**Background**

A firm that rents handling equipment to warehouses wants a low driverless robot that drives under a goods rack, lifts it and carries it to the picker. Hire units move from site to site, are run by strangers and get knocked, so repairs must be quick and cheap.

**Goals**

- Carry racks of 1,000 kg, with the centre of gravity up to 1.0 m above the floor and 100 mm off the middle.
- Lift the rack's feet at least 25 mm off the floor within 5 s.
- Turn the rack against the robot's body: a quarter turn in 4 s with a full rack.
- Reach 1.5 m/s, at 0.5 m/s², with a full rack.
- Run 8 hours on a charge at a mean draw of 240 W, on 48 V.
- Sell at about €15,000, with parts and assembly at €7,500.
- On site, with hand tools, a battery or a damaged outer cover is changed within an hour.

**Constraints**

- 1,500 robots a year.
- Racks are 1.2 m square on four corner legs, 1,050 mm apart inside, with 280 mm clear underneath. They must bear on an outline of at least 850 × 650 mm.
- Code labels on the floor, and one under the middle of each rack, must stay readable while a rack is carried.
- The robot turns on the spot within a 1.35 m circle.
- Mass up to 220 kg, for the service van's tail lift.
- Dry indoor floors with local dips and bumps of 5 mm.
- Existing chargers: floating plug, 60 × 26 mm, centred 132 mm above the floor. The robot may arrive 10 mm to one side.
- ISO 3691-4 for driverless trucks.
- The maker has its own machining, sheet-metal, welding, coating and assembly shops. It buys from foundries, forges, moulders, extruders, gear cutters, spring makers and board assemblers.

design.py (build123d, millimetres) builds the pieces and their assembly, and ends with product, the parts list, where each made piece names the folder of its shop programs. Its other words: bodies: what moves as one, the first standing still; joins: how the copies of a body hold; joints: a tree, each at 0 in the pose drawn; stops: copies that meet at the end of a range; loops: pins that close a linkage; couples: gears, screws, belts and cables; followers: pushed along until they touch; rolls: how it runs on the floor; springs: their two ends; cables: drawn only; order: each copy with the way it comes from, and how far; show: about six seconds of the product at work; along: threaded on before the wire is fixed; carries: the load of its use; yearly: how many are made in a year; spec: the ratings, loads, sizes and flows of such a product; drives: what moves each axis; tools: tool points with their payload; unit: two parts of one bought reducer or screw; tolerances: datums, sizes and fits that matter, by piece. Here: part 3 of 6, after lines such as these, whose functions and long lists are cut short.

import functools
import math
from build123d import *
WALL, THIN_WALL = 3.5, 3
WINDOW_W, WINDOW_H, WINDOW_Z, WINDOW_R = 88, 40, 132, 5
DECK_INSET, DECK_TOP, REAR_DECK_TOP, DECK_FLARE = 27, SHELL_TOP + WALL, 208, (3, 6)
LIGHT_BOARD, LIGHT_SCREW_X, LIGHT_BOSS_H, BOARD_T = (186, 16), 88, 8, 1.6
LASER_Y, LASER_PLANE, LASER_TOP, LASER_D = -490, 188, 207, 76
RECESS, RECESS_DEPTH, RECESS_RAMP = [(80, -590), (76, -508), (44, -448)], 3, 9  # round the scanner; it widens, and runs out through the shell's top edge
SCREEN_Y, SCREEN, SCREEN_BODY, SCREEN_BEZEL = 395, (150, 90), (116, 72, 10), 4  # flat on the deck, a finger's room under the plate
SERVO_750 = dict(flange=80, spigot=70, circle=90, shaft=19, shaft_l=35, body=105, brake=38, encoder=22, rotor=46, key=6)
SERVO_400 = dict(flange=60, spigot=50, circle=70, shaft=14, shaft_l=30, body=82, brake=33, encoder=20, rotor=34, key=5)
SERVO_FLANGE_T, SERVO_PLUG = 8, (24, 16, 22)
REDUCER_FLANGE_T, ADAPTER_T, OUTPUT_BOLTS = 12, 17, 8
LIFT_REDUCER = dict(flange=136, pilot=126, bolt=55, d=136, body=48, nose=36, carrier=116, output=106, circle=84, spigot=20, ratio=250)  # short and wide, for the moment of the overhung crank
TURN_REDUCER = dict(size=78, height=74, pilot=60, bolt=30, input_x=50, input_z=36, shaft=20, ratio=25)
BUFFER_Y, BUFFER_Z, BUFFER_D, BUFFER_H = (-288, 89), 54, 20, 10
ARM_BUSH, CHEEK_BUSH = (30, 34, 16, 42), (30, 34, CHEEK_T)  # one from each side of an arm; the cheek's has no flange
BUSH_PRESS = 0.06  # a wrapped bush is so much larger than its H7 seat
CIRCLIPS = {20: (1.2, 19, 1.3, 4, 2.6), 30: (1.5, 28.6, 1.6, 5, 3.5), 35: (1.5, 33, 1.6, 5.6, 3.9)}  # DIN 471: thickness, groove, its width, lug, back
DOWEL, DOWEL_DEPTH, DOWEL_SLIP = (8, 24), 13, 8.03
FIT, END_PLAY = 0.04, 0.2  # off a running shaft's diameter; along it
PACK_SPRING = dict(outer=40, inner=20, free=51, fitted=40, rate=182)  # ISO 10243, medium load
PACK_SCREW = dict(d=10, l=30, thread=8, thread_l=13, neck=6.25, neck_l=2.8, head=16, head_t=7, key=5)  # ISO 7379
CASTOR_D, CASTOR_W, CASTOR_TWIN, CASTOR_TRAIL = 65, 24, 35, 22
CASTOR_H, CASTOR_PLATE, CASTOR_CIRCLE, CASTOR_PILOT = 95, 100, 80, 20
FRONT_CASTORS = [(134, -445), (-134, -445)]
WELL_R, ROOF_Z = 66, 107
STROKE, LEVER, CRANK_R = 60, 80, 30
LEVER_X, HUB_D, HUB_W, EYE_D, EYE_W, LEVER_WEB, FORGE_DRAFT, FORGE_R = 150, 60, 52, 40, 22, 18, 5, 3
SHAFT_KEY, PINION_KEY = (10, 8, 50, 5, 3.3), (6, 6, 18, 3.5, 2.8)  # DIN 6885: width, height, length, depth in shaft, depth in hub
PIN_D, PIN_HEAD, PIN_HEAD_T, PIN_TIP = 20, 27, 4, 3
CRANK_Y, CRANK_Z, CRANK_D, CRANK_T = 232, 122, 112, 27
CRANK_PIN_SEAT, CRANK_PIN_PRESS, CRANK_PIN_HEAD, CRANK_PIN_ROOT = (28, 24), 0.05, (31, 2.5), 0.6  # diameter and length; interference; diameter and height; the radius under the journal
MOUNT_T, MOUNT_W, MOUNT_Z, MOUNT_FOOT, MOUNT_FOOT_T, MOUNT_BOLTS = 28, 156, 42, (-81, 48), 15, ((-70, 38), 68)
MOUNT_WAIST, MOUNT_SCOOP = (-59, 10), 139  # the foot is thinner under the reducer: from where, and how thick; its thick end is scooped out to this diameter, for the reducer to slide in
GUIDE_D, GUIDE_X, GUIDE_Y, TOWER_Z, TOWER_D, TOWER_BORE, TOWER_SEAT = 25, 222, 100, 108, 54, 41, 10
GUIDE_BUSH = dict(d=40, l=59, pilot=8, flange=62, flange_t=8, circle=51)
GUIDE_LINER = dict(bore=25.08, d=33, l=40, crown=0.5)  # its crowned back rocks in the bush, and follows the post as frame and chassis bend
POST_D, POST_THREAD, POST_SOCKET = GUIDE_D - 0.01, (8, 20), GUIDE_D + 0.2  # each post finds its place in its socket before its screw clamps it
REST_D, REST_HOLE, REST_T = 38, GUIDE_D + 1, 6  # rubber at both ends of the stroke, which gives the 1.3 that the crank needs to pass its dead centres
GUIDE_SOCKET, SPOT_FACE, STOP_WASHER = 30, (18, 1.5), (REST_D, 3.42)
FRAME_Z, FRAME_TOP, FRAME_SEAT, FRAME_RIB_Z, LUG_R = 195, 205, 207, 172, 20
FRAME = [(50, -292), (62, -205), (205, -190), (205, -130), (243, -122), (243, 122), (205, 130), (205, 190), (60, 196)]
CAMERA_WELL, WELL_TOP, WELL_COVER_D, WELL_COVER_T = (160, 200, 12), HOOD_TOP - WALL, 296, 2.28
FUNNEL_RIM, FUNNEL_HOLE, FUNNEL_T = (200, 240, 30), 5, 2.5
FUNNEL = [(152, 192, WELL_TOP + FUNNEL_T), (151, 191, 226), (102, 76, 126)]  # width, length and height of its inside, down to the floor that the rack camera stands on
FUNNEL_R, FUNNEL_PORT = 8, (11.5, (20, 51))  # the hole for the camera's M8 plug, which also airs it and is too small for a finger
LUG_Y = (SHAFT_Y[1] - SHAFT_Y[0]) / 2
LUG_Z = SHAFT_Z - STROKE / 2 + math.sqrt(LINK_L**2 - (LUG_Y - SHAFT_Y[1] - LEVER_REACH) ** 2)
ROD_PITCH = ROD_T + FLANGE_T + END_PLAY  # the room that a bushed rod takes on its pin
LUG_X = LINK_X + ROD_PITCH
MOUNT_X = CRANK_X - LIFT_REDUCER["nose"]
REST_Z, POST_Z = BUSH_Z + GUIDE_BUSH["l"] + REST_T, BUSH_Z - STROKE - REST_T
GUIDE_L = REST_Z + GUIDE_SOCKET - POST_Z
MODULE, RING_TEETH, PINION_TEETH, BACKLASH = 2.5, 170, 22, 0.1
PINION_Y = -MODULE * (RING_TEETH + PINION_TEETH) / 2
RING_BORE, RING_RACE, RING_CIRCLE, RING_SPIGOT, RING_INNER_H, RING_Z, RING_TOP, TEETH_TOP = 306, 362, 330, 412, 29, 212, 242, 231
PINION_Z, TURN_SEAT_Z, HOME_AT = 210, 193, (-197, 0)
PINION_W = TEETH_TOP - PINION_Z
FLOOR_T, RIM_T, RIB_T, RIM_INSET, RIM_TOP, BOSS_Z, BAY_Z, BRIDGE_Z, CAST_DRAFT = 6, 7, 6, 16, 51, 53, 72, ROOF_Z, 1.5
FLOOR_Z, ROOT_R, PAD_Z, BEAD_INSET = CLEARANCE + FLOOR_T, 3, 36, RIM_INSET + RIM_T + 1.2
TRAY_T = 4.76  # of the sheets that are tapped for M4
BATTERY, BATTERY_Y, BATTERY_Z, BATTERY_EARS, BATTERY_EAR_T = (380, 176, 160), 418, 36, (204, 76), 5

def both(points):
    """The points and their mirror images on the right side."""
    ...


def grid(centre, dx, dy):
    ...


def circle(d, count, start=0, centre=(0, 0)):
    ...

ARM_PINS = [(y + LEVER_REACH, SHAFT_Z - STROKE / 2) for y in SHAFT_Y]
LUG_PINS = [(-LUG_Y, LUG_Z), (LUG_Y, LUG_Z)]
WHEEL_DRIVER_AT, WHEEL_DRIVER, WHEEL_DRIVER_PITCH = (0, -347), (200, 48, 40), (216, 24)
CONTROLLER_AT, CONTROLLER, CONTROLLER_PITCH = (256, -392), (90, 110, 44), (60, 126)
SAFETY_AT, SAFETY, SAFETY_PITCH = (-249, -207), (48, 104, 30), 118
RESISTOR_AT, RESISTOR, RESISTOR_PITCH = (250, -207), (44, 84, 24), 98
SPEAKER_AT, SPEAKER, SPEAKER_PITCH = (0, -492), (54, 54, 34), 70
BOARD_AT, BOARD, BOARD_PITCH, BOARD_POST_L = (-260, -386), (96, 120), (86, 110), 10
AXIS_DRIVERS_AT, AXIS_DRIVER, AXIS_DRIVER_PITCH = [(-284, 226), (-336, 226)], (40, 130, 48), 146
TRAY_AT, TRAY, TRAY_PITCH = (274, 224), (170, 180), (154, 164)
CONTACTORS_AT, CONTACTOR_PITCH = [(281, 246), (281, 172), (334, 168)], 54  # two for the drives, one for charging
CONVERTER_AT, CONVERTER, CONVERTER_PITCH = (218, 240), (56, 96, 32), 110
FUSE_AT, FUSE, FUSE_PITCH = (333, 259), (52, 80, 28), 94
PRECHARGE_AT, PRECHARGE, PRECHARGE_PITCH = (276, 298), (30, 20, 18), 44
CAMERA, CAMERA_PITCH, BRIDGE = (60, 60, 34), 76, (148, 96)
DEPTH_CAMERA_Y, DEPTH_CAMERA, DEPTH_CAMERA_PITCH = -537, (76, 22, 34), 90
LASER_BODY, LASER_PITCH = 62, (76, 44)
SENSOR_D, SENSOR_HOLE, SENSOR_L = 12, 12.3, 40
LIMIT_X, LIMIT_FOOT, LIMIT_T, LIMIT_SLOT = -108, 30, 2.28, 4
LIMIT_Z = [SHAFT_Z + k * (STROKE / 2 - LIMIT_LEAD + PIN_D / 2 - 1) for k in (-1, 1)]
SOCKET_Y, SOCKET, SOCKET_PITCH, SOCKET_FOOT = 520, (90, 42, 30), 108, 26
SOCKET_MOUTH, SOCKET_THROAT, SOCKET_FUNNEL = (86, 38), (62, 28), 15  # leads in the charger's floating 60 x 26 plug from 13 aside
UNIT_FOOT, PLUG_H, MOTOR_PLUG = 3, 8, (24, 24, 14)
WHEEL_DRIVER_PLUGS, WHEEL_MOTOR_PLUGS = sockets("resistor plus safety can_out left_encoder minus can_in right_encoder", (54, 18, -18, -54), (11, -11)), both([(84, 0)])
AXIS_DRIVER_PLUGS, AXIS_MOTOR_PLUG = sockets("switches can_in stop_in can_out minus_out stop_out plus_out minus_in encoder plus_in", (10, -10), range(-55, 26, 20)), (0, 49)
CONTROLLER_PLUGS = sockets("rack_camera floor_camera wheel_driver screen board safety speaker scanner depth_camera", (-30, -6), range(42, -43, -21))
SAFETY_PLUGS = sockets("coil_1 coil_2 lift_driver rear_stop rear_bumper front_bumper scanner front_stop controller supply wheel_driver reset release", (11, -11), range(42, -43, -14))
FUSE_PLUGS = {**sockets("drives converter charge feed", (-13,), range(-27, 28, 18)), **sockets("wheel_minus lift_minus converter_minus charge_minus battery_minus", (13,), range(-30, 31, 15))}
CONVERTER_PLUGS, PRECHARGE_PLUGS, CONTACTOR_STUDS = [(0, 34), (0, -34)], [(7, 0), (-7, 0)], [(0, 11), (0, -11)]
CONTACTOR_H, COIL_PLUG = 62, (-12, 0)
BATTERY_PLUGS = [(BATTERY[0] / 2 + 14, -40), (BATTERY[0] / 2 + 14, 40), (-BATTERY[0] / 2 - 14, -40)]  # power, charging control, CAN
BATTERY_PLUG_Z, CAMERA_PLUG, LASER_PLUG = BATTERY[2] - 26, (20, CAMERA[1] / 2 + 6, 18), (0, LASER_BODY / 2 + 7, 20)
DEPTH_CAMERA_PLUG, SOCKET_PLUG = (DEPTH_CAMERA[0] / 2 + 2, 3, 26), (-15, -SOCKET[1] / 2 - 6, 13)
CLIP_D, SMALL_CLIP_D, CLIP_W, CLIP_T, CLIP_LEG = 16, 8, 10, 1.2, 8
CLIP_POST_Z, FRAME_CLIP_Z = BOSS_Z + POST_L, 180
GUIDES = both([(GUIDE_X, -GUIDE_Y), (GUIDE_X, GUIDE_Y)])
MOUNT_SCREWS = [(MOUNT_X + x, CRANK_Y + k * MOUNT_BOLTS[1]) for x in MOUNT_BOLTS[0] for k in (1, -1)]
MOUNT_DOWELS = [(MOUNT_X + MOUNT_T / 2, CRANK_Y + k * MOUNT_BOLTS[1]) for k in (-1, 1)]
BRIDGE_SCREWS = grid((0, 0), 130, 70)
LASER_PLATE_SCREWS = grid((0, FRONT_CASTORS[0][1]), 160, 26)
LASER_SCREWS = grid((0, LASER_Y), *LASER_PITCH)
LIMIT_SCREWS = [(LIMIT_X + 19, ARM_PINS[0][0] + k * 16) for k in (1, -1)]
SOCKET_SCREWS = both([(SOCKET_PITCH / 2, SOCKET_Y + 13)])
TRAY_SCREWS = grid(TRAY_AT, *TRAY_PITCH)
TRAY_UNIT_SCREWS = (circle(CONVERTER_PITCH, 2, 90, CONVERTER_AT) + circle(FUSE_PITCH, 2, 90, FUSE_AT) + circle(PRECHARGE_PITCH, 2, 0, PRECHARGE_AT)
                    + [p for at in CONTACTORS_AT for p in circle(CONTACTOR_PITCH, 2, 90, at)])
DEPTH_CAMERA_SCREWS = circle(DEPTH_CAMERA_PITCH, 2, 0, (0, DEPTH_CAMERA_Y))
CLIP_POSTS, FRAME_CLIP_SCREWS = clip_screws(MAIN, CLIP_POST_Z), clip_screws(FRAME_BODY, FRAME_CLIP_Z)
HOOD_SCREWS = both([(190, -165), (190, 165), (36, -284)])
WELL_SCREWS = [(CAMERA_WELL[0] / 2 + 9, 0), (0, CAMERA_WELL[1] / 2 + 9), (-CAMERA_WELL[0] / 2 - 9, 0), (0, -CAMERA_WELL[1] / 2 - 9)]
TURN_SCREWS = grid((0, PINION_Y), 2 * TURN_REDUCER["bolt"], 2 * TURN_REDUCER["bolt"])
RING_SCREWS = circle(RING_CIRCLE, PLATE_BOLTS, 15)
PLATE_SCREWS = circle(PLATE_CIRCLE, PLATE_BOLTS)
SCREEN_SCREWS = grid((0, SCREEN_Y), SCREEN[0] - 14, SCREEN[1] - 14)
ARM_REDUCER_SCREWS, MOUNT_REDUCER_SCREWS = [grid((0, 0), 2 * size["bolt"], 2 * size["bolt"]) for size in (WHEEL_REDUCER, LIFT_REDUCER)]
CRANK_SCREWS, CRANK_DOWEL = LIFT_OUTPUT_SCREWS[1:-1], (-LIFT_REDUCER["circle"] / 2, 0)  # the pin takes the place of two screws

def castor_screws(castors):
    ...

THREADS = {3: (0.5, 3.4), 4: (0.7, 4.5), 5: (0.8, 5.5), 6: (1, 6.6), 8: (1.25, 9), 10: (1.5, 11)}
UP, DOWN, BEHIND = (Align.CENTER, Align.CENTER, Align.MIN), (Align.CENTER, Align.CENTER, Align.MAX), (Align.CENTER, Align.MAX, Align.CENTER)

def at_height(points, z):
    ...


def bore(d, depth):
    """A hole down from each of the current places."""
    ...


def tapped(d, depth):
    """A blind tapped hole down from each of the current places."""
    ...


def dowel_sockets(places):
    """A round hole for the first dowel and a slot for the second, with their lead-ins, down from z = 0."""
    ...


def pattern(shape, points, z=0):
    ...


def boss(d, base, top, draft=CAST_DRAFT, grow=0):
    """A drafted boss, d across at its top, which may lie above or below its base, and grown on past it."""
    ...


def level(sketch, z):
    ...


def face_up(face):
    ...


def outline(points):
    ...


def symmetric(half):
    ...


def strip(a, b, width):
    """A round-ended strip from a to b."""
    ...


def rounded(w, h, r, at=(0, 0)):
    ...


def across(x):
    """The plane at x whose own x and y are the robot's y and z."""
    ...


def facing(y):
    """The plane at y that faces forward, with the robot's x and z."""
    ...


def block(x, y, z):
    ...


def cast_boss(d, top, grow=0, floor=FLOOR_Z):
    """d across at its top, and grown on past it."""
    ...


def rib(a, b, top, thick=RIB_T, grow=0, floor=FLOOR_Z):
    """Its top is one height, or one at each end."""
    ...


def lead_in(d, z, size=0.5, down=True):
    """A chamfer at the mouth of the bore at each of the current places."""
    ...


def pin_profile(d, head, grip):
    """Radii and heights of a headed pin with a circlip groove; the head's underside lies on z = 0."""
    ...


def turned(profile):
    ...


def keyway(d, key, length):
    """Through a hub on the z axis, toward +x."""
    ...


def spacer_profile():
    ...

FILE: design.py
def make_rod_spacer():
    return turned(spacer_profile())


CRANK_SPIGOT, CRANK_CBORE = (LIFT_REDUCER["spigot"] + 0.1, 6), (14, 9)  # diameters and depths; the spigot has play, so that it goes in together with the dowel
CRANK_PIN_SINK, CRANK_PIN_GRIP = (CRANK_PIN_HEAD[0] + 5, CRANK_T - CRANK_PIN_SEAT[1]), CRANK_PIN_SEAT[1] + ROD_PITCH + END_PLAY


def make_crank_pin():
    """Pressed into the crank by a seat that is thicker than its journal; the head's underside lies on z = 0."""
    (seat_d, seat_l), (head_d, head_t) = CRANK_PIN_SEAT, CRANK_PIN_HEAD
    seat, head, journal = (seat_d + CRANK_PIN_PRESS) / 2, head_d / 2, (PIN_D - FIT) / 2
    tip = [point for point in pin_profile(PIN_D, head_d, CRANK_PIN_GRIP) if point[1] < 0]
    with BuildPart() as pin:
        with BuildSketch(Plane.XZ) as section:
            add(outline([(0, head_t), (head - 0.5, head_t), (head, head_t - 0.5), (head, 0), (seat, 0), (seat, 1 - seat_l), (seat - 0.3, -seat_l), (journal, -seat_l), *tip]))
            fillet(section.vertices().sort_by_distance((journal, -seat_l, 0))[0], CRANK_PIN_ROOT)
        revolve(axis=Axis.Z)
    return pin.part


def make_crank():
    """A disc on the lift reducer's flange at z = 0; the pin's head is shut in behind it."""
    with BuildPart() as crank:
        Cylinder(CRANK_D / 2, CRANK_T, align=UP)
        chamfer(crank.edges().filter_by(GeomType.CIRCLE), 0.5)
        with Locations(Rot(180, 0, 0)):
            bore(*CRANK_SPIGOT)
            lead_in(CRANK_SPIGOT[0], 0)
            with Locations((CRANK_R, 0)):
                bore(CRANK_PIN_SEAT[0], CRANK_T)
                bore(*CRANK_PIN_SINK)
                lead_in(CRANK_PIN_SEAT[0], -CRANK_PIN_SINK[1])
        with at_height(CRANK_SCREWS, CRANK_T):
            bore(THREADS[8][1], CRANK_T)
            bore(*CRANK_CBORE)
        with Locations(Pos(CRANK_DOWEL) * Rot(180, 0, 0)):
            bore(DOWEL[0], DOWEL_DEPTH)
    return crank.part


MOUNT_SCOOP_L = MOUNT_WAIST[0] - MOUNT_FOOT[0] + MOUNT_FOOT_T - MOUNT_WAIST[1]


def lift_mount_face():
    top, foot, (step, waist) = CRANK_Z + LIFT_REDUCER["flange"] / 2 - MOUNT_Z, MOUNT_FOOT_T, MOUNT_WAIST
    with BuildSketch() as shape:
        add(outline([(MOUNT_FOOT[0], 0), (MOUNT_FOOT[1], 0), (MOUNT_FOOT[1], foot), (MOUNT_T, foot), (MOUNT_T, top), (0, top), (0, waist), (step + foot - waist, waist), (step, foot), (MOUNT_FOOT[0], foot)]))
        fillet(shape.vertices(), 1.5)
    return shape.sketch


def make_lift_mount():
    """A length of T profile along y; the reducer's flange lies on x = 0, its foot on z = 0."""
    height = CRANK_Z - MOUNT_Z
    with BuildPart() as mount:
        extrude(Plane.XZ * lift_mount_face(), MOUNT_W / 2, both=True)
        with Locations(Location((0, 0, height), (0, -90, 0))):
            bore(LIFT_REDUCER["pilot"], MOUNT_T)
            lead_in(LIFT_REDUCER["pilot"], 0)
            with at_height(MOUNT_REDUCER_SCREWS, 0):
                bore(8, MOUNT_T)
            with Locations((0, 0, -MOUNT_FOOT[0])):
                bore(MOUNT_SCOOP, MOUNT_SCOOP_L)
        with at_height([(x - MOUNT_X, y - CRANK_Y) for x, y in MOUNT_SCREWS], MOUNT_FOOT_T):
            bore(THREADS[10][1], MOUNT_FOOT_T)
        with Locations(Rot(180, 0, 0)):
            add(dowel_sockets([(x - MOUNT_X, CRANK_Y - y) for x, y in MOUNT_DOWELS]), mode=Mode.SUBTRACT)
    return mount.part


def make_guide_post():
    with BuildPart() as post:
        Cylinder(POST_D / 2, GUIDE_L, align=UP)
        chamfer(post.edges().filter_by(GeomType.CIRCLE), 1)
        with Locations(Location((0, 0, GUIDE_L)), Location((0, 0, 0), (180, 0, 0))):
            tapped(*POST_THREAD)
    return post.part


def make_stop_washer():
    with BuildPart() as washer:
        Cylinder(STOP_WASHER[0] / 2, STOP_WASHER[1], align=DOWN)
        bore(THREADS[8][1], STOP_WASHER[1])
    return washer.part

def make_rest_pad():
    with BuildPart() as pad:
        Cylinder(REST_D / 2, REST_T, align=DOWN)
        bore(REST_HOLE, REST_T)
    return pad.part


def frame_face():
    with BuildSketch() as shape:
        add(symmetric(FRAME))
        fillet(shape.vertices(), 7)
    return shape.sketch


FRAME_RIBS = [((LUG_X + EYE_W / 2, -LUG_Y), (LUG_X + EYE_W / 2, -GUIDE_Y)), ((LUG_X + EYE_W / 2, LUG_Y), (LUG_X + EYE_W / 2, GUIDE_Y)), ((GUIDE_X, -GUIDE_Y), (GUIDE_X, GUIDE_Y))]


def lug_solid(stock):
    """A hanging eye for a link's pin at x = 0; its faces are milled."""
    with BuildPart() as lug:
        with BuildSketch(across(-EYE_W)):
            with Locations((0, LUG_Z)):
                Circle(LUG_R)
            add(symmetric([(LUG_R, LUG_Z), (LUG_R + 2, FRAME_Z)]))
        extrude(amount=2 * EYE_W)
        w = EYE_W / 2 + 0.7 * stock
        extrude(facing(-40) * symmetric([(w, LUG_Z - LUG_R - 1), (w + 0.4 * stock, FRAME_Z)]), -80, mode=Mode.INTERSECT)
    return lug.part


def frame_casting(stock=0):
    w, l, r = CAMERA_WELL
    with BuildPart() as frame:
        extrude(level(frame_face(), FRAME_Z), FRAME_TOP - FRAME_Z, taper=CAST_DRAFT)
        for outer, inner, top in ((RING_RACE - 4, RING_BORE - 16, FRAME_SEAT), (RING_BORE - 0.1 + 2 * stock, RING_BORE - 16, FRAME_SEAT + 3)):
            revolve(Plane.XZ * outline([(inner / 2 - 0.2, FRAME_TOP - 1), (outer / 2 + 0.1 * stock, FRAME_TOP - 1), (outer / 2, top + stock), (inner / 2, top + stock)]), Axis.Z)
        extrude(level(rounded(w + 12, l + 12, r + 6), FRAME_TOP - 1), WELL_TOP - FRAME_TOP, taper=CAST_DRAFT)
        add(pattern(boss(12, FRAME_TOP - 1, WELL_TOP, grow=stock), WELL_SCREWS + HOOD_SCREWS)
            + pattern(boss(GUIDE_BUSH["d"] - 1, FRAME_Z, REST_Z, grow=stock), GUIDES) + pattern(cast_boss(13, FRAME_CLIP_Z, stock, FRAME_Z), FRAME_CLIP_SCREWS) + pattern(boss(18, FRAME_Z + 1, FRAME_Z - 7), RING_SCREWS))
        extrude(level(rounded(TURN_REDUCER["size"] + 4, TURN_REDUCER["size"] + 4, 8, (0, PINION_Y)), FRAME_Z + 1), TURN_SEAT_Z - stock - FRAME_Z - 1, taper=5)
        for side in (1, -1):
            for (x0, y0), (x1, y1) in FRAME_RIBS:
                add(rib((side * x0, y0), (side * x1, y1), FRAME_RIB_Z, 8, floor=FRAME_Z))
        with Locations(*both([(LUG_X + EYE_W / 2, y, 0) for y, _ in LUG_PINS])):
            add(lug_solid(stock))
        extrude(level(rounded(w - 2, l - 2, r), FRAME_Z), WELL_TOP - FRAME_Z + 3, taper=-CAST_DRAFT, mode=Mode.SUBTRACT)
    return frame.part


def make_lift_frame():
    with BuildPart() as frame:
        add(frame_casting())
        with at_height(RING_SCREWS, FRAME_SEAT):
            bore(8, FRAME_SEAT - FRAME_Z + 7)
        with at_height(WELL_SCREWS + HOOD_SCREWS, WELL_TOP):
            tapped(4, 10)
        with at_height(GUIDES, FRAME_TOP):
            bore(*SPOT_FACE)
            bore(THREADS[8][1], FRAME_TOP - REST_Z)
        with at_height(GUIDES, REST_Z + GUIDE_SOCKET):
            bore(POST_SOCKET, GUIDE_SOCKET)
            lead_in(POST_SOCKET, -GUIDE_SOCKET, down=False)
        with Locations(*[Location((x, y, FRAME_CLIP_Z), (180, 0, 0)) for x, y in FRAME_CLIP_SCREWS]):
            tapped(4, 10)
        with Locations((0, PINION_Y, FRAME_TOP)):
            bore(TURN_REDUCER["pilot"], FRAME_TOP - TURN_SEAT_Z)
        with at_height(TURN_SCREWS, FRAME_TOP):
            bore(THREADS[6][1], FRAME_TOP - TURN_SEAT_Z)
        with Locations((*HOME_AT, FRAME_TOP)):
            bore(SENSOR_HOLE, FRAME_TOP - FRAME_Z)
        with Locations(*[Location((x, y, LUG_Z), (0, 90, 0)) for x, y in both([(LUG_X + EYE_W / 2, y) for y, _ in LUG_PINS])]):
            Cylinder(PIN_D / 2, EYE_W, mode=Mode.SUBTRACT)
    return frame.part


def flat(face, thickness, holes):
    with BuildPart() as plate:
        extrude(face, thickness, dir=(0, 0, 1))
        for d, places in holes:
            with at_height(places, thickness):
                bore(d, thickness)
    return plate.part


def make_well_cover():
    """The bright frame round the upper camera's well."""
    with BuildSketch() as face:
        Circle(WELL_COVER_D / 2)
        RectangleRounded(*CAMERA_WELL, mode=Mode.SUBTRACT)
    return flat(face.sketch, WELL_COVER_T, [(THREADS[4][1], WELL_SCREWS)])


def funnel_solid(grow):
    """The room in the funnel, or all that lies within so much of it."""
    (w, l, top), *rest, (floor_w, floor_l, floor) = FUNNEL
    rows = [(w, l, top), *[(a, b, z - grow / 4) for a, b, z in rest], (floor_w - grow / 2, floor_l - grow / 1.2, floor - grow)]
    with BuildPart() as solid:
        loft([level(rounded(a + 2 * grow, b + 2 * grow, FUNNEL_R + grow), z) for a, b, z in rows], ruled=True)
        fillet(solid.edges().group_by(Axis.Z)[0], FUNNEL_T / 2 + grow)
    return solid.part


def make_camera_funnel():
    """Shuts the well against fingers and dirt, and carries the rack camera. It is open above and black, so that no pane or wall throws the camera's own light back into its lens."""
    floor, (port, at) = FUNNEL[-1][2], FUNNEL_PORT
    with BuildPart() as funnel:
        extrude(level(rounded(*FUNNEL_RIM), WELL_TOP), FUNNEL_T)
        add(funnel_solid(FUNNEL_T))
        add(funnel_solid(0), mode=Mode.SUBTRACT)
        for k, radius in ((-2, FUNNEL_T / 2), (-1, 1.5 * FUNNEL_T)):  # under the flange, and round the mouth
            fillet(funnel.faces().filter_by(Plane.XY).sort_by(Axis.Z)[k].inner_wires()[0].edges(), radius)
        with at_height(WELL_SCREWS, WELL_TOP + FUNNEL_T):
            bore(FUNNEL_HOLE, FUNNEL_T)
        with at_height(pair(CAMERA_PITCH), floor):
            bore(THREADS[4][1], FUNNEL_T)
        with at_height([at], WELL_TOP):
            bore(port, WELL_TOP - floor)
    return funnel.part


def gear_face(teeth):
    """Involute teeth of 20 degrees, one of them on +x."""
    pitch = MODULE * teeth / 2
    base, root, tip = pitch * math.cos(math.radians(20)), pitch - 1.25 * MODULE, pitch + MODULE
    involute = lambda r: math.tan(a := math.acos(min(base / r, 1))) - a
    half = lambda r: (math.pi * MODULE / 2 - BACKLASH) / (2 * pitch) + involute(pitch) - involute(r)
    foot = max(base, root)
    edges = []
    for k in range(teeth):
        at = lambda r, side, step=0: (r * math.cos(a := 2 * math.pi * (k + step) / teeth + side * half(r)), r * math.sin(a))
        edges += [Edge.make_three_point_arc(at(foot, side), at((foot + tip) / 2, side), at(tip, side)) for side in (-1, 1)]
        edges += [Edge.make_line(at(tip, -1), at(tip, 1)), Edge.make_line(at(root, 1), at(root, -1, 1))]
        edges += [Edge.make_line(at(root, side), at(foot, side)) for side in (-1, 1) if foot > root]
    return face_up(Face(Wire.combine(edges)[0]))


def make_pinion():
    d = TURN_REDUCER["shaft"]
    with BuildPart() as pinion:
        extrude(gear_face(PINION_TEETH), PINION_W)
        with Locations((0, 0, PINION_W)):
            bore(d, PINION_W)
            lead_in(d, -PINION_W, down=False)
        keyway(d, PINION_KEY, 2 * PINION_W)
    return pinion.part


# ======== Brackets and boards

CAMERA_SCREWS = circle(CAMERA_PITCH, 2, 90)


def make_camera_bridge():
    return flat(rounded(*BRIDGE, 8), TRAY_T, [(THREADS[4][1], BRIDGE_SCREWS), (4, CAMERA_SCREWS)])


def make_laser_plate():
    y = FRONT_CASTORS[0][1]
    with BuildSketch() as face:
        add(symmetric([(90, y + 23), (90, y - 23), (54, y - 35), (54, DEPTH_CAMERA_Y - DEPTH_CAMERA[1] / 2)]))
        fillet(face.vertices(), 5)
    return flat(face.sketch, TRAY_T, [(THREADS[4][1], LASER_PLATE_SCREWS), (4, LASER_SCREWS + DEPTH_CAMERA_SCREWS)])


def make_power_tray():
    return flat(rounded(*TRAY, 8, TRAY_AT), TRAY_T, [(THREADS[4][1], TRAY_SCREWS), (4, TRAY_UNIT_SCREWS)])


def angle_bracket(foot, height, width, t):
    """An upright from x = 0 to the sheet's thickness, on a foot that runs toward +x."""
    with BuildPart() as bracket:
        with BuildSketch(Plane.XZ) as section:
            add(outline([(0, 0), (foot, 0), (foot, t), (t, t), (t, height), (0, height)]))
            fillet(section.vertices().sort_by_distance((t, t, 0))[0], t)
            fillet(section.vertices().sort_by_distance((0, 0, 0))[0], 2 * t)
        extrude(amount=width / 2, both=True)
    return bracket.part


LIMIT_SIZE, LIMIT_HOLES = (LIMIT_FOOT, 106, 44, LIMIT_T), [(0, z - PAD_Z) for z in LIMIT_Z]
SOCKET_SIZE, SOCKET_BRACKET_Y = (SOCKET_FOOT, 92, SOCKET_PITCH + 20, TRAY_T), SOCKET_Y - TRAY_T
SOCKET_HOLES = [(k * SOCKET_PITCH / 2, WINDOW_Z - BOSS_Z) for k in (1, -1)]
LIMIT_FOOT_HOLES, SOCKET_FOOT_HOLES = [(x - LIMIT_X, y - ARM_PINS[0][0]) for x, y in LIMIT_SCREWS], [(y - SOCKET_BRACKET_Y, x) for x, y in SOCKET_SCREWS]


def make_limit_bracket():
    with BuildPart() as bracket:
        add(angle_bracket(*LIMIT_SIZE))
        with BuildSketch(across(0)):
            with Locations(*LIMIT_HOLES):
                SlotCenterToCenter(LIMIT_SLOT, SENSOR_HOLE, rotation=90)
        extrude(amount=LIMIT_T, mode=Mode.SUBTRACT)
        with at_height(LIMIT_FOOT_HOLES, LIMIT_T):
            bore(THREADS[4][1], LIMIT_T)
    return bracket.part


def make_socket_bracket():
    with BuildPart() as bracket:
        add(angle_bracket(*SOCKET_SIZE))
        with Locations(*[Location((TRAY_T, y, z), (0, 90, 0)) for y, z in SOCKET_HOLES]):
            bore(4, TRAY_T)
        with at_height(SOCKET_FOOT_HOLES, TRAY_T):
            bore(THREADS[4][1], TRAY_T)
    return bracket.part


def make_interface_board():
    return flat(rounded(*BOARD, 3), BOARD_T, [(3.2, grid((0, 0), *BOARD_PITCH))])


def make_light_board():
    return flat(rounded(*LIGHT_BOARD, 2), BOARD_T, [(3.2, [(LIGHT_SCREW_X, 0), (-LIGHT_SCREW_X, 0)])])


# ======== Bought units

CAP_HEADS = {4: (7, 3), 5: (8.5, 4), 6: (10, 5), 8: (13, 6), 10: (16, 8)}  # ISO 4762: head, key
BUTTON_HEADS = {3: (5.7, 1.65, 2), 4: (7.6, 2.2, 2.5), 8: (14, 4.4, 5), 10: (17.5, 5.5, 6)}  # ISO 7380: head, its height, key
STANDOFFS = {3: (5.5, 6, 6), 4: (7, 8, 8), 6: (10, 10, 12)}  # flats, stud, depth of the thread


def screw(d, length, head, key, socket):
    with BuildPart() as part:
        add(turned([*head, (d / 2, 0.6 - length), (d / 2 - 0.6, -length), (0, -length)]))
        with BuildSketch(Plane.XY.offset(head[0][1])):
            RegularPolygon(key / 2, 6, major_radius=False)
        extrude(amount=-socket, mode=Mode.SUBTRACT)
    return part.part


@functools.cache
def make_cap_screw(d, length):
    head, key = CAP_HEADS[d]
    return screw(d, length, [(0, d), (0.45 * head, d), (head / 2, 0.9 * d), (head / 2, 0), (d / 2, 0)], key, 0.55 * d)


@functools.cache
def make_button_screw(d, length):
    head, h, key = BUTTON_HEADS[d]
    return screw(d, length, [(0, h), (0.22 * head, h), (0.45 * head, 0.4 * h), (head / 2, 0.15 * h), (head / 2, 0), (d / 2, 0)], key, 0.6 * h)


@functools.cache
def make_sunk_screw(length, d=4):  # ISO 10642
    return screw(d, length, [(0, 0), (1.12 * d, 0), (d / 2, -0.62 * d)], 2.5, 1.8)


@functools.cache
def make_tapping_screw(d=2.9, length=9.5):
    with BuildPart() as part:
        add(turned([(0, 2.4), (1.8, 2.4), (2.75, 1.4), (2.75, 0), (d / 2, 0), (d / 2, 2.3 - length), (0.3, -length), (0, -length)]))
        with Locations((0, 0, 2.4)):
            for turn in (0, 90):
                Box(3, 0.7, 1.4, rotation=(0, 0, turn), align=DOWN, mode=Mode.SUBTRACT)
    return part.part


def make_pack_screw():
    """The end of its shoulder lies on z = 0."""
    size = PACK_SCREW
    r, neck, thread_r, head, top = size["d"] / 2, size["neck"] / 2, size["thread"] / 2, size["head"] / 2, size["l"] + size["head_t"]
    return screw(size["thread"], size["thread_l"], [(0, top), (head - 0.6, top), (head, top - 0.6), (head, size["l"]), (r, size["l"]), (r, 0.3), (r - 0.3, 0), (neck, 0),
                                                    (neck, -size["neck_l"]), (thread_r, -size["neck_l"])], size["key"], 0.6 * size["head_t"])


def make_pack_spring():
    return make_washer((PACK_SPRING["inner"], PACK_SPRING["outer"], PACK_SPRING["fitted"]))


def make_dowel():  # ISO 2338
    d, length = DOWEL
    return turned([(0, 0), (d / 2 - 0.6, 0), (d / 2, 0.6), (d / 2, length - 0.6), (d / 2 - 0.6, length), (0, length)])


@functools.cache
def make_standoff(d, length):
    (flats, stud, depth), pitch = STANDOFFS[d], THREADS[d][0]
    with BuildPart() as post:
        Cylinder(0.59 * flats, length, align=UP)
        chamfer(post.edges().filter_by(GeomType.CIRCLE), 0.08 * flats)
        with BuildSketch():
            RegularPolygon(flats / 2, 6, major_radius=False, rotation=30)
        extrude(amount=length, mode=Mode.INTERSECT)
        with Locations((0, 0, length)):
            bore(d, depth)
        Cylinder(d / 2 - 0.65 * pitch, 1.5 * pitch, align=DOWN)
        with Locations((0, 0, -1.5 * pitch)):
            Cylinder(d / 2, stud - 1.5 * pitch, align=DOWN)
        chamfer(post.edges().group_by(Axis.Z)[0], 0.6 * pitch)
    return post.part


@functools.cache
def make_bush(size):
    """The flange seats on z = 0."""
    bore_d, outside, length, flange = size
    wall, r = (outside - bore_d) / 2, (outside + BUSH_PRESS) / 2
    return turned([(bore_d / 2, wall - 0.6), (bore_d / 2 + 0.6, wall), (flange / 2, wall), (flange / 2, 0), (r, 0), (r, wall - length + 0.8), (r - 0.3, wall - length), (bore_d / 2, wall - length)])


def make_cheek_bush():
    """Its outer end lies on z = 0."""
    bore_d, outside, length = CHEEK_BUSH
    inner, r = bore_d / 2, (outside + BUSH_PRESS) / 2
    return turned([(inner + 0.6, 0), (r - 0.3, 0), (r, -0.8), (r, 0.8 - length), (r - 0.3, -length), (inner + 0.6, -length), (inner, 0.6 - length), (inner, -0.6)])


@functools.cache
def make_circlip(d):
    thick, groove, _, lug, back = CIRCLIPS[d]
    r = groove / 2
    with BuildPart() as ring:
        with BuildSketch():
            with Locations((0, 0.2 * back)):
                Circle(r + 0.8 * back)
            with Locations((0, -0.6 * r)):
                Rectangle(3 * lug, r + lug, align=(Align.CENTER, Align.MAX))
            Circle(r + lug, mode=Mode.INTERSECT)
            Circle(r, mode=Mode.SUBTRACT)
            Rectangle(0.9 * lug, r + 2 * lug, align=(Align.CENTER, Align.MAX), mode=Mode.SUBTRACT)
            with Locations(*[(k * lug, -math.sqrt((r + lug / 2) ** 2 - lug**2)) for k in (1, -1)]):
                Circle(1, mode=Mode.SUBTRACT)
        extrude(amount=thick)
    return ring.part


def make_washer(size):
    bore_d, outside, thick = size
    return turned([(bore_d / 2, 0), (outside / 2, 0), (outside / 2, thick), (bore_d / 2, thick)])


def make_key(size):
    with BuildPart() as key:
        with BuildSketch():
            SlotOverall(size[2], size[0])
        extrude(amount=size[1])
    return key.part


def make_buffer():
    return turned([(0, BUFFER_H), (BUFFER_D / 2 - 2, BUFFER_H), (BUFFER_D / 2, 1.5), (BUFFER_D / 2, 0), (3, 0), (3, -15), (0, -15)])


LINER_Z = GUIDE_BUSH["l"] / 2 - GUIDE_BUSH["pilot"]


def make_guide_liner():
    """Its middle lies on z = 0."""
    inner, outer, half, crown = GUIDE_LINER["bore"] / 2, GUIDE_LINER["d"] / 2 - 0.01, GUIDE_LINER["l"] / 2, GUIDE_LINER["crown"]
    with BuildPart() as liner:
        with BuildSketch(Plane.XZ):
            with BuildLine():
                ThreePointArc((outer - crown, -half), (outer, 0), (outer - crown, half))
                Polyline((outer - crown, half), (inner + 0.5, half), (inner, half - 1), (inner, 1 - half), (inner + 0.5, -half), (outer - crown, -half))
            make_face()
        revolve(axis=Axis.Z)
    return liner.part


def make_guide_bush():
    """Its flange lies on z = 0, over its pilot; its ends shut the liner in, and stand clear of the post."""
    size, mouth, room, half = GUIDE_BUSH, GUIDE_D / 2 + 0.75, GUIDE_LINER["d"] / 2, GUIDE_LINER["l"] / 2 + 0.3
    r, low, high = size["d"] / 2 - 0.01, -size["pilot"], size["l"] - size["pilot"]
    with BuildPart() as bush:
        add(turned([(mouth, low), (r - 0.5, low), (r, low + 0.5), (r, 0), (size["flange"] / 2, 0), (size["flange"] / 2, size["flange_t"]), (r, size["flange_t"]), (r, high), (mouth, high),
                    (mouth, LINER_Z + half), (room, LINER_Z + half), (room, LINER_Z - half), (mouth, LINER_Z - half)]))
        with at_height(circle(size["circle"], 4, 45), size["flange_t"]):
            bore(THREADS[5][1], size["flange_t"])
    return bush.part


def servo_face(size, less=0):
    """The frame's square, with its corners cut away for the screws."""
    with BuildSketch() as shape:
        Rectangle(size["flange"] - less, size["flange"] - less)
        Rectangle(size["circle"] - 11 - less, size["circle"] - 11 - less, rotation=45, mode=Mode.INTERSECT)
    return shape.sketch


def servo_bolt(size):
    return 5 if size["flange"] > 60 else 4


def servo_plugs(size):
    """The tops of the windings' plug and of the encoder's."""
    return [(0, size["flange"] / 2 + SERVO_PLUG[1] - 2, 16 - size["body"]), (0, size["flange"] / 2 + 7, -size["body"] - size["brake"] - 9)]


def shaft_key(size, low, high, play=0):
    """The key in a motor's shaft, or the room for it."""
    w = size["key"] / 2 + play
    return block((0, size["shaft"] / 2 + 0.8 * w), (-w, w), (low, high))


def make_servo_stator(size):
    """The flange's face lies on z = 0, the shaft points to +z and the plug stands on +y."""
    with BuildPart() as stator:
        extrude(rounded(size["flange"], size["flange"], 6), -SERVO_FLANGE_T)
        extrude(servo_face(size), -size["body"])
        Cylinder(size["spigot"] / 2 - 0.01, 3, align=UP)
        with Locations(servo_plugs(size)[0]):
            Box(*SERVO_PLUG, align=BEHIND)  # keyed, angled plug for the windings and the brake
        with Locations((0, 0, -20)):
            bore(size["rotor"] + 1.2, size["body"] - 36)
        with Locations((0, 0, 3)):
            bore(size["shaft"] + 0.05, size["body"] + 3)
        with at_height(circle(size["circle"], 4, 45), 0):
            bore(THREADS[servo_bolt(size)][1], SERVO_FLANGE_T)
    return stator.part


def make_servo_rotor(size):
    tail = -size["body"] - size["brake"] - 10
    shaft, rotor = size["shaft"] / 2, size["rotor"] / 2
    with BuildPart() as part:
        add(turned([(0, size["shaft_l"]), (shaft - 0.5, size["shaft_l"]), (shaft, size["shaft_l"] - 0.5), (shaft, -20.2), (rotor, -20.2), (rotor, 16.2 - size["body"]), (shaft, 16.2 - size["body"]),
                    (shaft, -size["body"]), (6, -size["body"]), (6, tail), (0, tail)]))
        add(shaft_key(size, 9, size["shaft_l"] - 2))
    return part.part


def make_servo_brake(size):
    with BuildPart() as brake:
        extrude(level(servo_face(size, 1), -size["body"]), -size["brake"])
        with Locations((0, 0, -size["body"])):
            bore(size["shaft"] + 2, 2)
            bore(12.2, size["brake"])
    return brake.part


def make_servo_encoder(size):
    top = -size["body"] - size["brake"]
    with BuildPart() as encoder:
        extrude(level(servo_face(size, 6), top), -size["encoder"])
        chamfer(encoder.edges().group_by(Axis.Z)[0], 3)
        with Locations(servo_plugs(size)[1]):
            Box(14, 12, 14, align=BEHIND)  # keyed plug
        with Locations((0, 0, top)):
            bore(12.4, 12)
    return encoder.part


def reducer_back(size):
    """Where the motor's flange lies; the reducer's own lies on z = 0."""
    return -REDUCER_FLANGE_T - size["body"] - ADAPTER_T


def make_reducer_housing(size):
    back, pilot, carrier, output = reducer_back(size), size["pilot"] / 2, size["carrier"] / 2, size["output"] / 2
    with BuildPart() as housing:
        extrude(rounded(size["flange"], size["flange"], 14), -REDUCER_FLANGE_T)
        Cylinder(size["d"] / 2, REDUCER_FLANGE_T + size["body"], align=DOWN)
        extrude(level(rounded(SERVO_750["flange"], SERVO_750["flange"], 6), back), ADAPTER_T)
        add(turned([(0, 0), (pilot - 0.01, 0), (pilot - 0.01, size["nose"] - 5), (pilot - 1, size["nose"] - 4), (0, size["nose"] - 4)]))
        add(turned([(0, back), (SERVO_750["spigot"] / 2, back), (SERVO_750["spigot"] / 2, back + 4), (17.03, back + 4), (17.03, back + 26), (19, back + 26), (19, back + 38), (carrier, back + 38), (carrier, size["nose"] - 12),
                    (output + 0.03, size["nose"] - 12), (output + 0.03, size["nose"]), (0, size["nose"])]), mode=Mode.SUBTRACT)
        with at_height(grid((0, 0), 2 * size["bolt"], 2 * size["bolt"]), 0):
            bore(THREADS[8][1], REDUCER_FLANGE_T)
        with at_height(circle(SERVO_750["circle"], 4, 45), back + 12):
            bore(5, 12)
    return housing.part


def make_reducer_input(size):
    """The keyed hub on the motor's shaft, and the sun gear."""
    back, shaft = reducer_back(size), SERVO_750["shaft"] / 2
    with BuildPart() as hub:
        add(turned([(shaft, back + 8), (17, back + 8), (17, back + 26.1), (18.9, back + 26.1), (18.9, back + 38), (8, back + 38), (8, back + 60), (0, back + 60), (0, back + 36), (shaft, back + 36)]))
        add(shaft_key(SERVO_750, back + 8, back + 35, 0.01), mode=Mode.SUBTRACT)
    return hub.part


def make_reducer_output(size, dowels=()):
    """The carrier on its paired bearings, and the flange."""
    back, nose, carrier, flange, spigot = reducer_back(size), size["nose"], size["carrier"] / 2 - 0.03, size["output"] / 2, size["spigot"] / 2
    with BuildPart() as output:
        add(turned([(8.5, back + 38.1), (carrier, back + 38.1), (carrier, nose - 12.1), (flange, nose - 12.1), (flange, nose), (spigot - 0.01, nose), (spigot - 0.01, nose + 4.5),
                    (spigot - 0.5, nose + 5), (0, nose + 5), (0, back + 61), (8.5, back + 61)]))
        with at_height(circle(size["circle"], OUTPUT_BOLTS, 22.5), nose):
            bore(8, 16)
        for at in dowels:
            with at_height([at], nose):
                bore(DOWEL_SLIP, DOWEL_DEPTH)
    return output.part


TURN_INPUT = Location(Plane((-TURN_REDUCER["input_x"], 0, -TURN_REDUCER["input_z"]), x_dir=(0, 0, -1), z_dir=(1, 0, 0)))
TURN_SHOULDER = PINION_Z - TURN_SEAT_Z
PINION_SEAT = TURN_SHOULDER + PINION_W + 0.1  # of its circlip


def make_turn_reducer_housing():
    """A right-angle planetary: its seat lies on z = 0 and the motor points to -x."""
    size = TURN_REDUCER
    with BuildPart() as housing:
        extrude(rounded(size["size"], size["size"], 8), -size["height"])
        extrude(TURN_INPUT * rounded(SERVO_400["flange"], SERVO_400["flange"], 6), 14)
        add(turned([(0, 0), (size["pilot"] / 2 - 0.01, 0), (size["pilot"] / 2 - 0.01, 9.5), (size["pilot"] / 2 - 0.5, 10), (0, 10)]))
        with Locations((0, 0, 10)):
            bore(25.05, 20)
        with Locations((0, 0, -10)):
            bore(52, 12)
        with Locations((0, 0, -22)):
            bore(25.05, 40)
        with Locations(TURN_INPUT * Rot(180, 0, 0)):
            bore(SERVO_400["spigot"], 4)
            bore(24, size["input_x"])
            with Locations((0, 0, -14)):
                bore(30, 8)
            with at_height(circle(SERVO_400["circle"], 4, 45), 0):
                bore(4, 10)
        with at_height(grid((0, 0), 2 * size["bolt"], 2 * size["bolt"]), 0):
            bore(6, 12)
    return housing.part


def make_turn_reducer_input():
    shaft, end = SERVO_400["shaft"] / 2, TURN_REDUCER["input_x"] - 13.5
    with BuildPart() as hub:
        add(turned([(shaft, 6), (11.97, 6), (11.97, 14.1), (14.9, 14.1), (14.9, 21.9), (11.97, 21.9), (11.97, end), (0, end), (0, 31), (shaft, 31)]))
        add(shaft_key(SERVO_400, 6, 30, 0.01), mode=Mode.SUBTRACT)
    return hub.part


def make_turn_reducer_output():
    d = TURN_REDUCER["shaft"]
    _, groove, slot, _, _ = CIRCLIPS[d]
    seat = PINION_SEAT
    with BuildPart() as shaft:
        add(turned([(0, -61.5), (12.5, -61.5), (12.5, -21.9), (25.5, -21.9), (25.5, -10.1), (12.5, -10.1), (12.5, TURN_SHOULDER), (d / 2 - 0.01, TURN_SHOULDER), (d / 2 - 0.01, seat), (groove / 2, seat),
                    (groove / 2, seat + slot), (d / 2 - 0.01, seat + slot), (d / 2 - 0.01, seat + slot + 1.5), (d / 2 - 0.5, seat + slot + 2), (0, seat + slot + 2)]))
        with BuildSketch(across(d / 2 - PINION_KEY[3])):
            with Locations((0, TURN_SHOULDER + PINION_W / 2)):
                SlotOverall(PINION_KEY[2], PINION_KEY[0], rotation=90)
        extrude(amount=PINION_KEY[3], mode=Mode.SUBTRACT)
    return shaft.part


def race(inset):
    """The line between the slewing ring's two rings, which the balls lock together."""
    r, z = RING_RACE / 2 + inset, (RING_Z + FRAME_SEAT + RING_INNER_H) / 2
    return [(r, z - 6), (r + 5, z - 1), (r + 5, z + 1), (r, z + 6)]


def make_slewing_inner_ring():
    top = FRAME_SEAT + RING_INNER_H
    with BuildPart() as ring:
        add(turned([(RING_BORE / 2, FRAME_SEAT + 0.5), (RING_BORE / 2 + 0.5, FRAME_SEAT), (RING_RACE / 2, FRAME_SEAT), *race(0), (RING_RACE / 2, top), (RING_BORE / 2, top)]))
        with at_height(RING_SCREWS, top):
            bore(THREADS[8][1], RING_INNER_H)
            bore(*CRANK_CBORE)
    return ring.part


def make_slewing_outer_ring():
    r = RING_RACE / 2 + 0.05
    with BuildPart() as ring:
        add(turned([(r, RING_Z), (RING_SPIGOT / 2, RING_Z), (RING_SPIGOT / 2, RING_TOP - 0.5), (RING_SPIGOT / 2 - 0.5, RING_TOP), (r, RING_TOP), *reversed(race(0.05))]))
        with at_height(PLATE_SCREWS, RING_TOP):
            bore(10, 22)
        with Locations((*HOME_AT, RING_Z + 5)):
            bore(14, 5)  # the home sensor's mark
        teeth = Face(gear_face(RING_TEETH).outer_wire(), [Wire.make_circle(RING_SPIGOT / 2 - 1)])
        add(Solid.extrude(level(teeth, RING_Z), (0, 0, TEETH_TOP - RING_Z)))
    return ring.part


def make_castor_plate():
    """The castor stands on z = 0 under its swivel."""
    top, pilot = CASTOR_H, CASTOR_PILOT / 2 - 0.1
    with BuildPart() as plate:
        add(turned([(0, top + 3), (pilot - 0.5, top + 3), (pilot, top + 2.5), (pilot, top), (CASTOR_PLATE / 2, top), (CASTOR_PLATE / 2, top - 11), (32, top - 11), (32, top - 17), (12, top - 17),
                    (12, top - 21), (18, top - 21), (18, top - 24), (0, top - 24)]))
        with at_height(castor_screws([(0, 0)]), top):
            bore(8, 11)
    return plate.part


def make_castor_fork():
    top, axle, inner = CASTOR_H - 17.03, (-CASTOR_TRAIL, CASTOR_D / 2), (CASTOR_TWIN - CASTOR_W) / 2 - 0.2
    with BuildPart() as fork:
        add(turned([(12.03, top), (34, top), (34, top - 10), (0, top - 10), (0, top - 7.1), (18.1, top - 7.1), (18.1, top - 3.9), (12.03, top - 3.9)]))
        extrude(across(0) * outline([(-33, top - 9), (24, top - 9), (axle[0] + 13, axle[1] - 12), (axle[0] - 13, axle[1] - 12)]), inner, both=True)
        with Locations(Location((0, *axle), (0, 90, 0))):
            Cylinder(6, CASTOR_TWIN + CASTOR_W - 2)
            with Locations((0, 0, CASTOR_TWIN / 2 + CASTOR_W / 2 - 2), (0, 0, 2 - CASTOR_TWIN / 2 - CASTOR_W / 2)):
                Cylinder(10, 3.6)
    return fork.part


def make_castor_wheel():
    with BuildPart() as wheel:
        Cylinder(CASTOR_D / 2, CASTOR_W)
        fillet(wheel.edges().filter_by(GeomType.CIRCLE), 4)
        Cylinder(6.03, CASTOR_W, mode=Mode.SUBTRACT)
        with Locations((0, 0, CASTOR_W / 2), (0, 0, -CASTOR_W / 2)):
            Cylinder(12, 8, mode=Mode.SUBTRACT)
    return wheel.part


def make_unit(size, holes, plugs=(), plug_size=(0, 0), fins=0, motor_plugs=()):
    """A cased unit on a foot with screw holes: its size, the holes, and its keyed sockets on top."""
    (w, l, h), (a, b) = size, plug_size
    with BuildPart() as unit:
        extrude(rounded(w, l, 3), h)
        chamfer(unit.edges().group_by(Axis.Z)[-1], 1.5)
        for x, y in holes:
            inward = (0, y) if abs(x) > w / 2 else (x, 0)
            extrude(strip((x, y), inward, 14), UNIT_FOOT)
        with at_height(holes, UNIT_FOOT):
            bore(THREADS[4][1], UNIT_FOOT)
        groove = extrude(rounded(w + 2, l + 2, 1) - rounded(w - 10, l - 10, 2), 4, mode=Mode.PRIVATE)
        if fins:
            add([Pos(0, 0, 10 + 7 * k) * groove for k in range(fins)], mode=Mode.SUBTRACT)  # cooling grooves round the case
        if plugs:
            add([block((x - a / 2, x + a / 2), (y - b / 2, y + b / 2), (h, h + PLUG_H)) for x, y in plugs])
        for at in motor_plugs:
            with at_height([at], h):
                Box(*MOTOR_PLUG, align=UP)  # keyed and angled
    return unit.part


def pair(pitch, along_x=True):
    return [(k * pitch / 2, 0) if along_x else (0, k * pitch / 2) for k in (1, -1)]


def make_wheel_driver():
    return make_unit(WHEEL_DRIVER, grid((0, 0), *WHEEL_DRIVER_PITCH), WHEEL_DRIVER_PLUGS.values(), (22, 14), 4, WHEEL_MOTOR_PLUGS)


def make_axis_driver():
    return make_unit(AXIS_DRIVER, pair(AXIS_DRIVER_PITCH, False), AXIS_DRIVER_PLUGS.values(), (14, 13), 5, [AXIS_MOTOR_PLUG])


ANTENNAS = [(32, 36), (32, -36)]


def make_controller():
    return make_unit(CONTROLLER, grid((0, 0), *CONTROLLER_PITCH), CONTROLLER_PLUGS.values(), (16, 14), 3)


def make_antenna():
    return turned([(0, 0), (6, 0), (6, 12), (4.5, 14), (3.5, 46), (2, 48), (0, 48)])

def make_safety_controller():
    return make_unit(SAFETY, pair(SAFETY_PITCH, False), SAFETY_PLUGS.values(), (14, 10))


def make_braking_resistor():
    return make_unit(RESISTOR, pair(RESISTOR_PITCH, False), [(0, 0)], (16, 12), 2)


def make_precharge_resistor():
    return make_unit(PRECHARGE, pair(PRECHARGE_PITCH), PRECHARGE_PLUGS, (8, 8))


def make_speaker():
    with BuildPart() as speaker:
        add(make_unit(SPEAKER, pair(SPEAKER_PITCH), [(0, 0)], (12, 8)))
        Cone(22, 8, 10, align=UP, mode=Mode.SUBTRACT)
    return speaker.part


def make_converter():
    return make_unit(CONVERTER, pair(CONVERTER_PITCH, False), CONVERTER_PLUGS, (30, 12), 2)


def make_fuse_holder():
    return make_unit(FUSE, pair(FUSE_PITCH, False), FUSE_PLUGS.values(), (16, 11))


def make_contactor():
    with BuildPart() as contactor:
        extrude(strip(*pair(CONTACTOR_PITCH, False), 14), UNIT_FOOT)
        Cylinder(21, CONTACTOR_H - 10, align=UP)
        fillet(contactor.edges().group_by(Axis.Z)[-1], 3)
        with at_height(CONTACTOR_STUDS, CONTACTOR_H):
            Cylinder(6.5, 10, align=DOWN)  # main terminals
        with at_height([COIL_PLUG], CONTACTOR_H):
            Box(7, 8, 11, align=DOWN)  # the plug for the coil and the mirror contact
        with at_height(pair(CONTACTOR_PITCH, False), UNIT_FOOT):
            bore(THREADS[4][1], UNIT_FOOT)
    return contactor.part


def make_battery():
    w, l, h = BATTERY
    ears = grid((0, 0), 2 * BATTERY_EARS[0], 2 * BATTERY_EARS[1])
    with BuildPart() as battery:
        extrude(rounded(w, l, 8), h)
        chamfer(battery.edges().group_by(Axis.Z)[-1], 2)
        for x, y in ears:
            extrude(level(strip((x, y), (0, y), 22), BOSS_Z - BATTERY_Z), BATTERY_EAR_T)
        with at_height(ears, BOSS_Z - BATTERY_Z + BATTERY_EAR_T):
            bore(THREADS[6][1], BATTERY_EAR_T)
        add([block(sorted((x, x / 2)), (y - 18, y + 18), (BATTERY_PLUG_Z - 10, BATTERY_PLUG_Z + 10)) for x, y in BATTERY_PLUGS])  # keyed sockets
        for x in (-140, 140):
            extrude(level(rounded(30, 100, 10, (x, 0)), h), -20, mode=Mode.SUBTRACT)  # grips
    return battery.part


def make_camera():
    """Looks along +z through a ring of lamps."""
    h = CAMERA[2]
    with BuildPart() as camera:
        add(make_unit(CAMERA, pair(CAMERA_PITCH)))
        add(turned([(0, h), (28, h), (28, h + 6), (15, h + 6), (14, h + 2), (10, h + 2), (10, h + 12), (8, h + 12), (7, h + 10), (0, h + 10)]))
        with Locations(CAMERA_PLUG):
            Box(12, 12, 12, align=BEHIND)  # keyed socket
    return camera.part


def make_depth_camera():
    """Looks along -y through the nose window: two lenses and a projector."""
    with BuildPart() as camera:
        add(make_unit(DEPTH_CAMERA, pair(DEPTH_CAMERA_PITCH)))
        with Locations(*[Location((x, -DEPTH_CAMERA[1] / 2, WINDOW_Z - LASER_Z), (90, 0, 0)) for x in (-25, 0, 25)]):
            bore(12, 1.5)
        with Locations(DEPTH_CAMERA_PLUG):
            Box(4, 9, 9, align=(Align.MAX, Align.CENTER, Align.CENTER))  # keyed socket
    return camera.part


LASER_Z = ROOF_Z + TRAY_T


def make_laser_body():
    collar = DECK_TOP - RECESS_DEPTH - LASER_Z
    holes = grid((0, 0), *LASER_PITCH)
    with BuildPart() as laser:
        add(make_unit((LASER_BODY, LASER_BODY, collar - 14), holes))
        add(turned([(0, collar - 14), (LASER_BODY / 2 - 2, collar - 14), (LASER_D / 2 - 1, collar - 8), (LASER_D / 2 - 1, collar), (31, collar), (31, collar + 5), (29, collar + 8), (0, collar + 8)]))
        with Locations(LASER_PLUG):
            Box(30, 14, 14, align=BEHIND)  # keyed sockets
    return laser.part


def make_laser_window():
    """The dark head through which the beam sweeps."""
    foot, top, r = DECK_TOP - RECESS_DEPTH + 8 - LASER_Z, LASER_TOP - LASER_Z, LASER_D / 2
    return turned([(0, foot), (29, foot), (r - 4, LASER_PLANE - 7 - LASER_Z), (r - 1, top - 4), (r, top - 4), (r, top - 1), (r - 1, top), (0, top)])


def make_sensor():
    """An M12 inductive switch; its face lies on z = 0."""
    with BuildPart() as sensor:
        Cylinder(SENSOR_D / 2, SENSOR_L, align=DOWN)
        chamfer(sensor.edges().filter_by(GeomType.CIRCLE), 0.5)
    return sensor.part


def make_nut(d, flats, h):
    with BuildPart() as nut:
        with BuildSketch():
            RegularPolygon(flats / 2, 6, major_radius=False)
            Circle(d / 2, mode=Mode.SUBTRACT)
        extrude(amount=h)
    return nut.part


def make_cable_clip(d):
    """Drawn shut; the bundle runs along y, and the legs lie on z = 0."""
    r, reach = d / 2 + CLIP_T, d / 2 + CLIP_LEG
    with BuildPart() as clip:
        with BuildSketch(Plane.XZ):
            Rectangle(reach + CLIP_W / 2, 2 * CLIP_T, align=(Align.MIN, Align.MIN))
            with Locations((0, r)):
                Circle(r)
                Circle(d / 2, mode=Mode.SUBTRACT)
        extrude(amount=CLIP_W / 2, both=True)
        fillet(clip.edges().filter_by(Axis.Z).group_by(Axis.X)[-1], 0.4 * CLIP_W)
        with Locations((reach, 0, 2 * CLIP_T)):
            bore(4.4, 2 * CLIP_T)
    return clip.part


def make_screen():
    with BuildPart() as screen:
        extrude(rounded(*SCREEN, 6), SCREEN_BEZEL)
        extrude(rounded(*SCREEN_BODY[:2], 3), -SCREEN_BODY[2])
        extrude(level(rounded(108, 64, 1), SCREEN_BEZEL), -0.5, mode=Mode.SUBTRACT)
        with at_height([(x, y - SCREEN_Y) for x, y in SCREEN_SCREWS], SCREEN_BEZEL):
            bore(3.2, SCREEN_BEZEL)
            bore(6.5, SCREEN_BEZEL / 2)
    return screen.part


def make_charging_socket():
    """Two power contacts, and a pilot and CAN pair between them, at the foot of a funnel; its back lies on z = 0."""
    w, h, deep = SOCKET
    foot = deep - SOCKET_FUNNEL - 5
    with BuildPart() as socket:
        extrude(rounded(w, h, 4), deep)
        extrude(strip(*pair(SOCKET_PITCH), 14), UNIT_FOOT)
        loft([level(rounded(*size, 3), z) for size, z in ((SOCKET_THROAT, foot), (SOCKET_THROAT, foot + 5), (SOCKET_MOUTH, deep))], ruled=True, mode=Mode.SUBTRACT)
        with Locations(SOCKET_PLUG):
            Box(30, 14, 22, align=(Align.MIN, Align.CENTER, Align.CENTER))  # terminals
        with at_height(pair(SOCKET_PITCH), UNIT_FOOT):
            bore(THREADS[4][1], UNIT_FOOT)
        for places, d in ((pair(40), 16), (circle(10, 3, 90), 6)):
            with at_height(places, foot):
                Cone(d / 2 - 2, d / 2, 8, align=DOWN, mode=Mode.SUBTRACT)
    return socket.part


SWITCH_D, SWITCH_DEEP, SWITCH_STUDS, SWITCH_NUT = 36, 42, pair(18), 4


def make_switch_body():
    """The main switch goes through its panel from behind; the panel's face lies on z = 0."""
    shoulder = -THIN_WALL
    with BuildPart() as body:
        add(turned([(0, 6 - SWITCH_DEEP), (SWITCH_D / 2, 6 - SWITCH_DEEP), (SWITCH_D / 2, shoulder), (11, shoulder), (11, SWITCH_NUT + 1), (5.03, SWITCH_NUT + 1), (5.03, -8), (7, -8), (7, -11), (0, -11)]))
        with at_height(SWITCH_STUDS, -SWITCH_DEEP):
            Cylinder(6, 6, align=UP)  # terminals
    return body.part


def make_switch_knob():
    face = SWITCH_NUT + 1.2
    with BuildPart() as knob:
        add(turned([(0, -10.9), (6.9, -10.9), (6.9, -8.1), (5, -8.1), (5, face), (17, face), (17, face + 2.5), (0, face + 2.5)]))
        extrude(level(rounded(8, 32, 3), face + 2.5), 9, taper=4)
    return knob.part


STOP_HEAD, STOP_RISE, STOP_TRAVEL, STOP_DEEP, STOP_LABEL = 28, 17, 4, 30, (54, 46, 1)
NUT_PANEL = 2  # the panel behind which their makers draw the buttons' nuts


def make_stop_body():
    """The panel's face lies on z = 0."""
    t = STOP_LABEL[2]
    return turned([(0, -STOP_DEEP), (10.5, -STOP_DEEP), (10.5, -12), (11, -12), (11, t), (13, t), (13, t + 3), (7.1, t + 3), (7.1, -8), (0, -8)])


def make_stop_head():
    with BuildPart() as head:
        add(turned([(0, -3.5), (7, -3.5), (7, STOP_RISE - 8.5), (STOP_HEAD / 2, STOP_RISE - 8.5), (STOP_HEAD / 2, STOP_RISE), (0, STOP_RISE)]))
        fillet(head.edges().group_by(Axis.Z)[-1], 4)
    return head.part


def make_stop_collar():
    with BuildPart() as collar:
        with BuildSketch():
            SlotOverall(*STOP_LABEL[:2])
            Circle(11.1, mode=Mode.SUBTRACT)
        extrude(amount=STOP_LABEL[2])
    return collar.part


def make_panel_nut(d, flats, h):
    with BuildPart() as nut:
        with BuildSketch(Plane.XY.offset(-NUT_PANEL)):
            RegularPolygon(flats / 2, 6, major_radius=False)
            Circle(d / 2 + 0.04, mode=Mode.SUBTRACT)
        extrude(amount=-h)
    return nut.part


BUTTON_TRAVEL, BUTTON_DEEP = 2.5, 33


def make_button_body():
    with BuildPart() as body:
        add(turned([(0, -26), (7, -26), (7, -15), (8, -15), (8, 0), (9.5, 0), (9.5, 1.2), (8.7, 2), (6.1, 2), (6.1, -3.1), (0, -3.1)]))
        with at_height([(-4, 0), (0, 0), (4, 0)], -26):
            Box(0.5, 2.8, BUTTON_DEEP - 26, align=DOWN)
    return body.part


def make_button_cap():
    return turned([(0, -0.5), (6, -0.5), (6, 2), (5.7, 2.3), (0, 2.3)])


# ======== Where each copy lies

SIDES = (1, -1)  # left, right
ENDS = [Location(), Rot(0, 0, 180)]  # nose, tail
FLIP = Rot(180, 0, 0)


def upright(points, z):
    return [Pos(x, y, z) for x, y in points]


def hanging(points, z):
    return [Pos(x, y, z) * FLIP for x, y in points]


def within(frames, places):
    return [frame * place for frame in frames for place in places]


def crosswise(x, y, z, way=1, turn=0):
    """A frame whose z points to the left (way 1) or to the right, with y up, then turned about its z."""
    return Location(Plane((x, y, z), x_dir=(0, way, 0), z_dir=(way, 0, 0))) * Rot(0, 0, turn)
